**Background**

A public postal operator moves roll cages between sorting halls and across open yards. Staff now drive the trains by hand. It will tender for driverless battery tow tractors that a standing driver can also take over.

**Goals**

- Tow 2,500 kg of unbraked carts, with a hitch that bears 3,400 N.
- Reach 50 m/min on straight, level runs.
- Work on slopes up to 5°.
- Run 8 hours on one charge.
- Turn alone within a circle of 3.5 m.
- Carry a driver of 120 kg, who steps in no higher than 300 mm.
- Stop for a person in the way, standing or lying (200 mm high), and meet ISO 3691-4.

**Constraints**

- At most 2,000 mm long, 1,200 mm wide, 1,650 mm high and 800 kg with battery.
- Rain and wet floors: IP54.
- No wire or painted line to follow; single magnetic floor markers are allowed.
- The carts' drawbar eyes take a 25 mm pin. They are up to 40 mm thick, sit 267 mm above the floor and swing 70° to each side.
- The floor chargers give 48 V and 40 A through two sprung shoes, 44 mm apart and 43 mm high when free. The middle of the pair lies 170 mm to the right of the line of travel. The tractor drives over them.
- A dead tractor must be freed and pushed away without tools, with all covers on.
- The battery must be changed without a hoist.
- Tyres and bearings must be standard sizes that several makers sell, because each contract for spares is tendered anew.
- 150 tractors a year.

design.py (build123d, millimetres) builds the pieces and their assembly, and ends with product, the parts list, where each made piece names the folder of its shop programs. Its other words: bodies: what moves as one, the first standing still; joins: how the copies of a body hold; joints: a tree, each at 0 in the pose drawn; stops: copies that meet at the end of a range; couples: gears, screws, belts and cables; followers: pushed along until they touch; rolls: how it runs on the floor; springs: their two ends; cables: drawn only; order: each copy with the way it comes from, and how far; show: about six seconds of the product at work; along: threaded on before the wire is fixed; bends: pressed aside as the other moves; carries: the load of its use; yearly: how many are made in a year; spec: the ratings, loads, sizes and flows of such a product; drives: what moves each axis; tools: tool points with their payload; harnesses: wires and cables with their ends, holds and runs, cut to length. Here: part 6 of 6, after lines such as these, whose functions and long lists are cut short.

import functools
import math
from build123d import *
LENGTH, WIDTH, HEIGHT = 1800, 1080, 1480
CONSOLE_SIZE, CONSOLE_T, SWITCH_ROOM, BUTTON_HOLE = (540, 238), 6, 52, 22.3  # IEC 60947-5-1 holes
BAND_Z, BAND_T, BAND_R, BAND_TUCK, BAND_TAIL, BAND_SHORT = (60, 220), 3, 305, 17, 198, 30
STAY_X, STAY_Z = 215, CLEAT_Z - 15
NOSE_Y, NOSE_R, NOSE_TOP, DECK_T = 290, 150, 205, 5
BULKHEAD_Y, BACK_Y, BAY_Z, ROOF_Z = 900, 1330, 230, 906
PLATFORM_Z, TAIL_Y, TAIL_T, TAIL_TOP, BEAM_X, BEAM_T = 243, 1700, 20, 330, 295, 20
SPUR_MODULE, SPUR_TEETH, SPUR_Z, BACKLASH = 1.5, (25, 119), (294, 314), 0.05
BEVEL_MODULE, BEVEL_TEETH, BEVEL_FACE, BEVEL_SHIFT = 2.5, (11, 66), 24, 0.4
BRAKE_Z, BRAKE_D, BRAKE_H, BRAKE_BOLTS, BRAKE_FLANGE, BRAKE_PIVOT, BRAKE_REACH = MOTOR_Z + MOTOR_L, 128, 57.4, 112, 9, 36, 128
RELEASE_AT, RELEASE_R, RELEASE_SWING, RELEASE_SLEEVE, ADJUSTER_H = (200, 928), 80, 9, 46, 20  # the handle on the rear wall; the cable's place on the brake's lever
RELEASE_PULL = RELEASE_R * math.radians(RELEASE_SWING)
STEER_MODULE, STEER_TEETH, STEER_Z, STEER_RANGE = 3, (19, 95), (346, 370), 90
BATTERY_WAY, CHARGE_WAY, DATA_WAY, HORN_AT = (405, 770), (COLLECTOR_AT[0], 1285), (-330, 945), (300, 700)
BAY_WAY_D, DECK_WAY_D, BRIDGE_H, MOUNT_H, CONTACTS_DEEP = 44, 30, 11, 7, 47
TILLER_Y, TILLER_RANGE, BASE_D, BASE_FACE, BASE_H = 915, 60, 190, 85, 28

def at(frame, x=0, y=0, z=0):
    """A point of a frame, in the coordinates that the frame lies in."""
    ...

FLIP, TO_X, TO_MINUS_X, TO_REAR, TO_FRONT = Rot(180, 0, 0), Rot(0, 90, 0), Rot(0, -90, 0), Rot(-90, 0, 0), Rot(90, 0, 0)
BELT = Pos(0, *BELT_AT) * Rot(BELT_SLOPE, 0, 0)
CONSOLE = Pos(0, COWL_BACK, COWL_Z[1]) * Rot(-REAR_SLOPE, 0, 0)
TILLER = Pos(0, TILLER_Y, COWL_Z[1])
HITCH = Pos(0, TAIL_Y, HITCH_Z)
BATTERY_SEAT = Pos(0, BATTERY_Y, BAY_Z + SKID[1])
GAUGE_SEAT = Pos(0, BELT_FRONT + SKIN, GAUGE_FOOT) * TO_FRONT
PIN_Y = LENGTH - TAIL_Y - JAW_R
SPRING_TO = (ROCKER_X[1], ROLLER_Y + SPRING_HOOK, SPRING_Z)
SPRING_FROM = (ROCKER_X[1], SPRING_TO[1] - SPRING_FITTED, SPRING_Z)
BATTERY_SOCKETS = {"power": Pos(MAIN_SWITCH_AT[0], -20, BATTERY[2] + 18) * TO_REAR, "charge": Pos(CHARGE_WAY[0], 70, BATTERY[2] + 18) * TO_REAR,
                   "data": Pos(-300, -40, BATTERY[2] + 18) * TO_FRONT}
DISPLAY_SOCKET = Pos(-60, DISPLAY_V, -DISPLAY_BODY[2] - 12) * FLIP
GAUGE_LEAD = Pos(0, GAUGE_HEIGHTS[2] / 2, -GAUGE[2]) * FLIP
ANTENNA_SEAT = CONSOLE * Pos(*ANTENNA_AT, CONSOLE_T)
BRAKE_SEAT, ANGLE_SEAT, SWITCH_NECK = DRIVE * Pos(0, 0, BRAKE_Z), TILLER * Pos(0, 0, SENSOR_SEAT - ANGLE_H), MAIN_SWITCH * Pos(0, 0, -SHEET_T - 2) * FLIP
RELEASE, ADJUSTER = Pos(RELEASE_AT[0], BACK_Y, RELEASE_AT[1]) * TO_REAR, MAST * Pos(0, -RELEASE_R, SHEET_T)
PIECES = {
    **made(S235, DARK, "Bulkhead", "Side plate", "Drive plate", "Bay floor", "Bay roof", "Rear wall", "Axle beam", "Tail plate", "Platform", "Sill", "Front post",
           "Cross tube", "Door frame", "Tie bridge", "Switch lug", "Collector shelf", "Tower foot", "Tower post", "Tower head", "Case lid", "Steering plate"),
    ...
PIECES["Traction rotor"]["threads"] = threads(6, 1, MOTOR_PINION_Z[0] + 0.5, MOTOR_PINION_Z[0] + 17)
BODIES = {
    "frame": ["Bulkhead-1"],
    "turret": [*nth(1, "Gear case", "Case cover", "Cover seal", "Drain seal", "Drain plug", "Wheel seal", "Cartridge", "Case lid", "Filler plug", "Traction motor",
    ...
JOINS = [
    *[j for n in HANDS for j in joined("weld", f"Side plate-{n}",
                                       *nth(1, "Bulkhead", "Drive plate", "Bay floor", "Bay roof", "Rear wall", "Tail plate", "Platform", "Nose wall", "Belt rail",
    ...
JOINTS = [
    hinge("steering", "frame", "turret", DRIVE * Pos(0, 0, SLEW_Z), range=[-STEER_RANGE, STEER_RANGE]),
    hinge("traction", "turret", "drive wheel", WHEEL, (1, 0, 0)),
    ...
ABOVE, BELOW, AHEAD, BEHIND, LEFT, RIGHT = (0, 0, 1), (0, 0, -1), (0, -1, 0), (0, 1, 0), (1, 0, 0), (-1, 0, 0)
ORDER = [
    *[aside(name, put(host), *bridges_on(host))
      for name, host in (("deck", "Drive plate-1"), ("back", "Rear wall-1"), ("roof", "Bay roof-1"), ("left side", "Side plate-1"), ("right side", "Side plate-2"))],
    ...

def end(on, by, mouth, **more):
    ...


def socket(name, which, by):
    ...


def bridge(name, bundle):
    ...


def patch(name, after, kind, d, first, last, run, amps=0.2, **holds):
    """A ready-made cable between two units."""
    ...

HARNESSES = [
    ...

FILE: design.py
    patch("Gyro cable", "Unit screw-28", "4x0.25 screened cable", 5.3, socket("Computer", "gyro", "M12 4"), socket("Inertial unit", "data", "M12 4"),
          [195, (-45, 1255, 935)]),
    patch("Reader cable", "Unit screw-32", "4x0.25 screened cable", 5.3, socket("Computer", "reader", "M12 8"), socket("Marker reader", "data", "M12 8"),
          [515, (-330, 1000, 1065), (DATA_WAY[0] - 3, DATA_WAY[1], ROOF_Z), "high", 300, "low", 400, (*DATA_WAY, BAY_Z)], high=bridge("bay high", 5.5), low=bridge("bay low", 5.5)),
    patch("Battery data cable", "Battery-1", "4x0.25 screened cable", 5.3, socket("Computer", "battery", "M12 3"),
          end("Battery-1", "M12 3", BATTERY_SEAT * BATTERY_SOCKETS["data"]),
          [474, (-305, 1000, 1065), (DATA_WAY[0] + 3, DATA_WAY[1], ROOF_Z)]),
    patch("Gauge cable", "Charge gauge-1", "3x0.25 cable", 4.3, socket("Computer", "gauge", "M8 3"), end("Charge gauge-1", "lead", BELT * GAUGE_SEAT * GAUGE_LEAD),
          [335, "tube", 360], tube=bridge("gauge", 4.5)),
    patch("Display cable", "Tower screw-4", "12x0.14 screened cable", 6.3, socket("Computer", "display", "M12 12"),
          end("Display-1", "M12 12", CONSOLE * Pos(0, 0, CONSOLE_T) * DISPLAY_SOCKET),
          [310, (0, 1050, 1010)], 0.7),
    patch("Antenna cable", "Tower screw-4", "coax", 2.8, socket("Computer", "radio", "SMA"), end("Antenna-1", "lead", ANTENNA_SEAT * Pos(0, 0, -16) * FLIP),
          [315, "post", 285], 0, post=bridge("antenna", 3)),
]

SHEATH = [["turret", at(ADJUSTER, z=ADJUSTER_H - 8), ABOVE], ["turret", at(ADJUSTER, 0, 25, 110), (0, 0.45, 0.9)],
          *[["frame", bridge(name, 5)["at"], bridge(name, 5)["along"]] for name in ("release tube", "release roof")], ["frame", at(RELEASE, z=-RELEASE_SLEEVE), BEHIND]]
BOWDEN = [{"d": 5, "finish": "black plastic", "through": SHEATH},
          {"d": 1.5, "finish": "steel", "through": [["brake release", at(BRAKE_SEAT, 0, -RELEASE_R, BRAKE_PIVOT - 5), ABOVE], *SHEATH,
                                                    ["release handle", at(RELEASE, z=10 - RELEASE_SLEEVE), BEHIND]]}]

product = {
    "name": "Tow tractor AGV",
    "yearly": 150,
    "pieces": PIECES,
    "bodies": BODIES,
    "joins": JOINS,
    "joints": JOINTS,
    "stops": [{"joint": "tiller", "at": side * TILLER_RANGE, "between": ["Tiller arm-1", f"Tiller pillar-{n}"]} for n, side in ((1, 1), (2, -1))],
    "couples": [{"follows": "layshaft", "drive": "traction", "ratio": -BEVEL_TEETH[1] / BEVEL_TEETH[0], "between": ["Bevel pinion-1", "Crown wheel-1"]},
                {"follows": "rotor", "drive": "layshaft", "ratio": -SPUR_TEETH[1] / SPUR_TEETH[0], "between": ["Motor pinion-1", "Spur wheel-1"]},
                {"follows": "steering pinion", "drive": "steering", "ratio": -STEER_TEETH[1] / STEER_TEETH[0], "between": ["Steering pinion-1", "Ring gear-1"]},
                {"follows": "brake release", "drive": "release handle", "ratio": RELEASE_SWING / RELEASE_PULL, "cable": True}],
    # Traction: 9.55 N m x 28.6 x 0.92, which pulls 1970 N, and 70 rpm for 56 m/min. Steering: 1.27 N m x 250 x 0.85.
    # The drive wheel carries 63% of the weight, and 54% at the rated pull.
    "drives": [{"joint": "traction", "by": ["Traction motor-1", "Traction rotor-1"], "rated": 250, "peak": 500, "speed": 420, "brake": True},
               {"joint": "steering", "by": ["Steering gearmotor-1", "Steering output-1"], "rated": 250, "peak": 500, "speed": 60}],

    "tools": [{"on": "Platform-1", "at": [0, (BACK_Y + TAIL_Y - TAIL_T) / 2, PLATFORM_Z], "payload_kg": 120}],
    "rolls": {"along": [0, -1, 0], "wheels": [["traction", "Drive tyre-1"], ["left wheel", "Rear tyre-1"], ["right wheel", "Rear tyre-2"]], "driven_by": "traction"},
    "bends": [["Hitch clip-1", "Hitch pin-1"]],
    "springs": [{"copy": "Centring spring-1", "from": ["frame", at(TILLER, *SPRING_FROM)], "to": ["rocker", at(TILLER, *SPRING_TO)]}],
    "followers": [{"joint": "rocker", "between": ["Cam roller-1", "Tiller arm-1"], "toward": -1}],
    "cables": [{"d": 2, "finish": "steel", "through": [["frame", [side * 14, BAND_T + 16, STAY_Z], [side * 0.6, 0.8, 0]],
                                                       ["frame", [side * STAY_X, NOSE_Y - BRIDGE_H, STAY_Z], [side * 0.6, 0.8, 0]]]} for side in (1, -1)] + BOWDEN,
    "harnesses": HARNESSES,
    "order": ORDER,
    "show": [{"light": True, "move": {"mode key": 45}, "seconds": 0.5},
             {"move": {"throttle": 25, "traction": 300}, "seconds": 1.5},
             {"move": {"tiller": 45, "steering": 65, "traction": 420}, "seconds": 1.3},
             {"move": {"tiller": -45, "steering": -65, "traction": 540}, "seconds": 2.2},
             {"move": {"tiller": 0, "steering": 0, "throttle": 0, "traction": 720}, "seconds": 1.3}],
    "carries": [{"on": ["Mat-1"], "newtons": 1200}],
    # IP54: the bought units are sealed, their studs wear boots, the IO board lies in a gasketed box, and all boards are lacquered.
    "spec": {"size": [WIDTH, LENGTH, HEIGHT], "grams": 700000, "volts": 48, "watts": 2400, "ip": 54, "run_hours": 8,
             "loads": [{"on": "Hitch pin-1", "newtons": 3400, "way": [0, 1, 0], "at": at(HITCH, y=PIN_Y)}]},
}
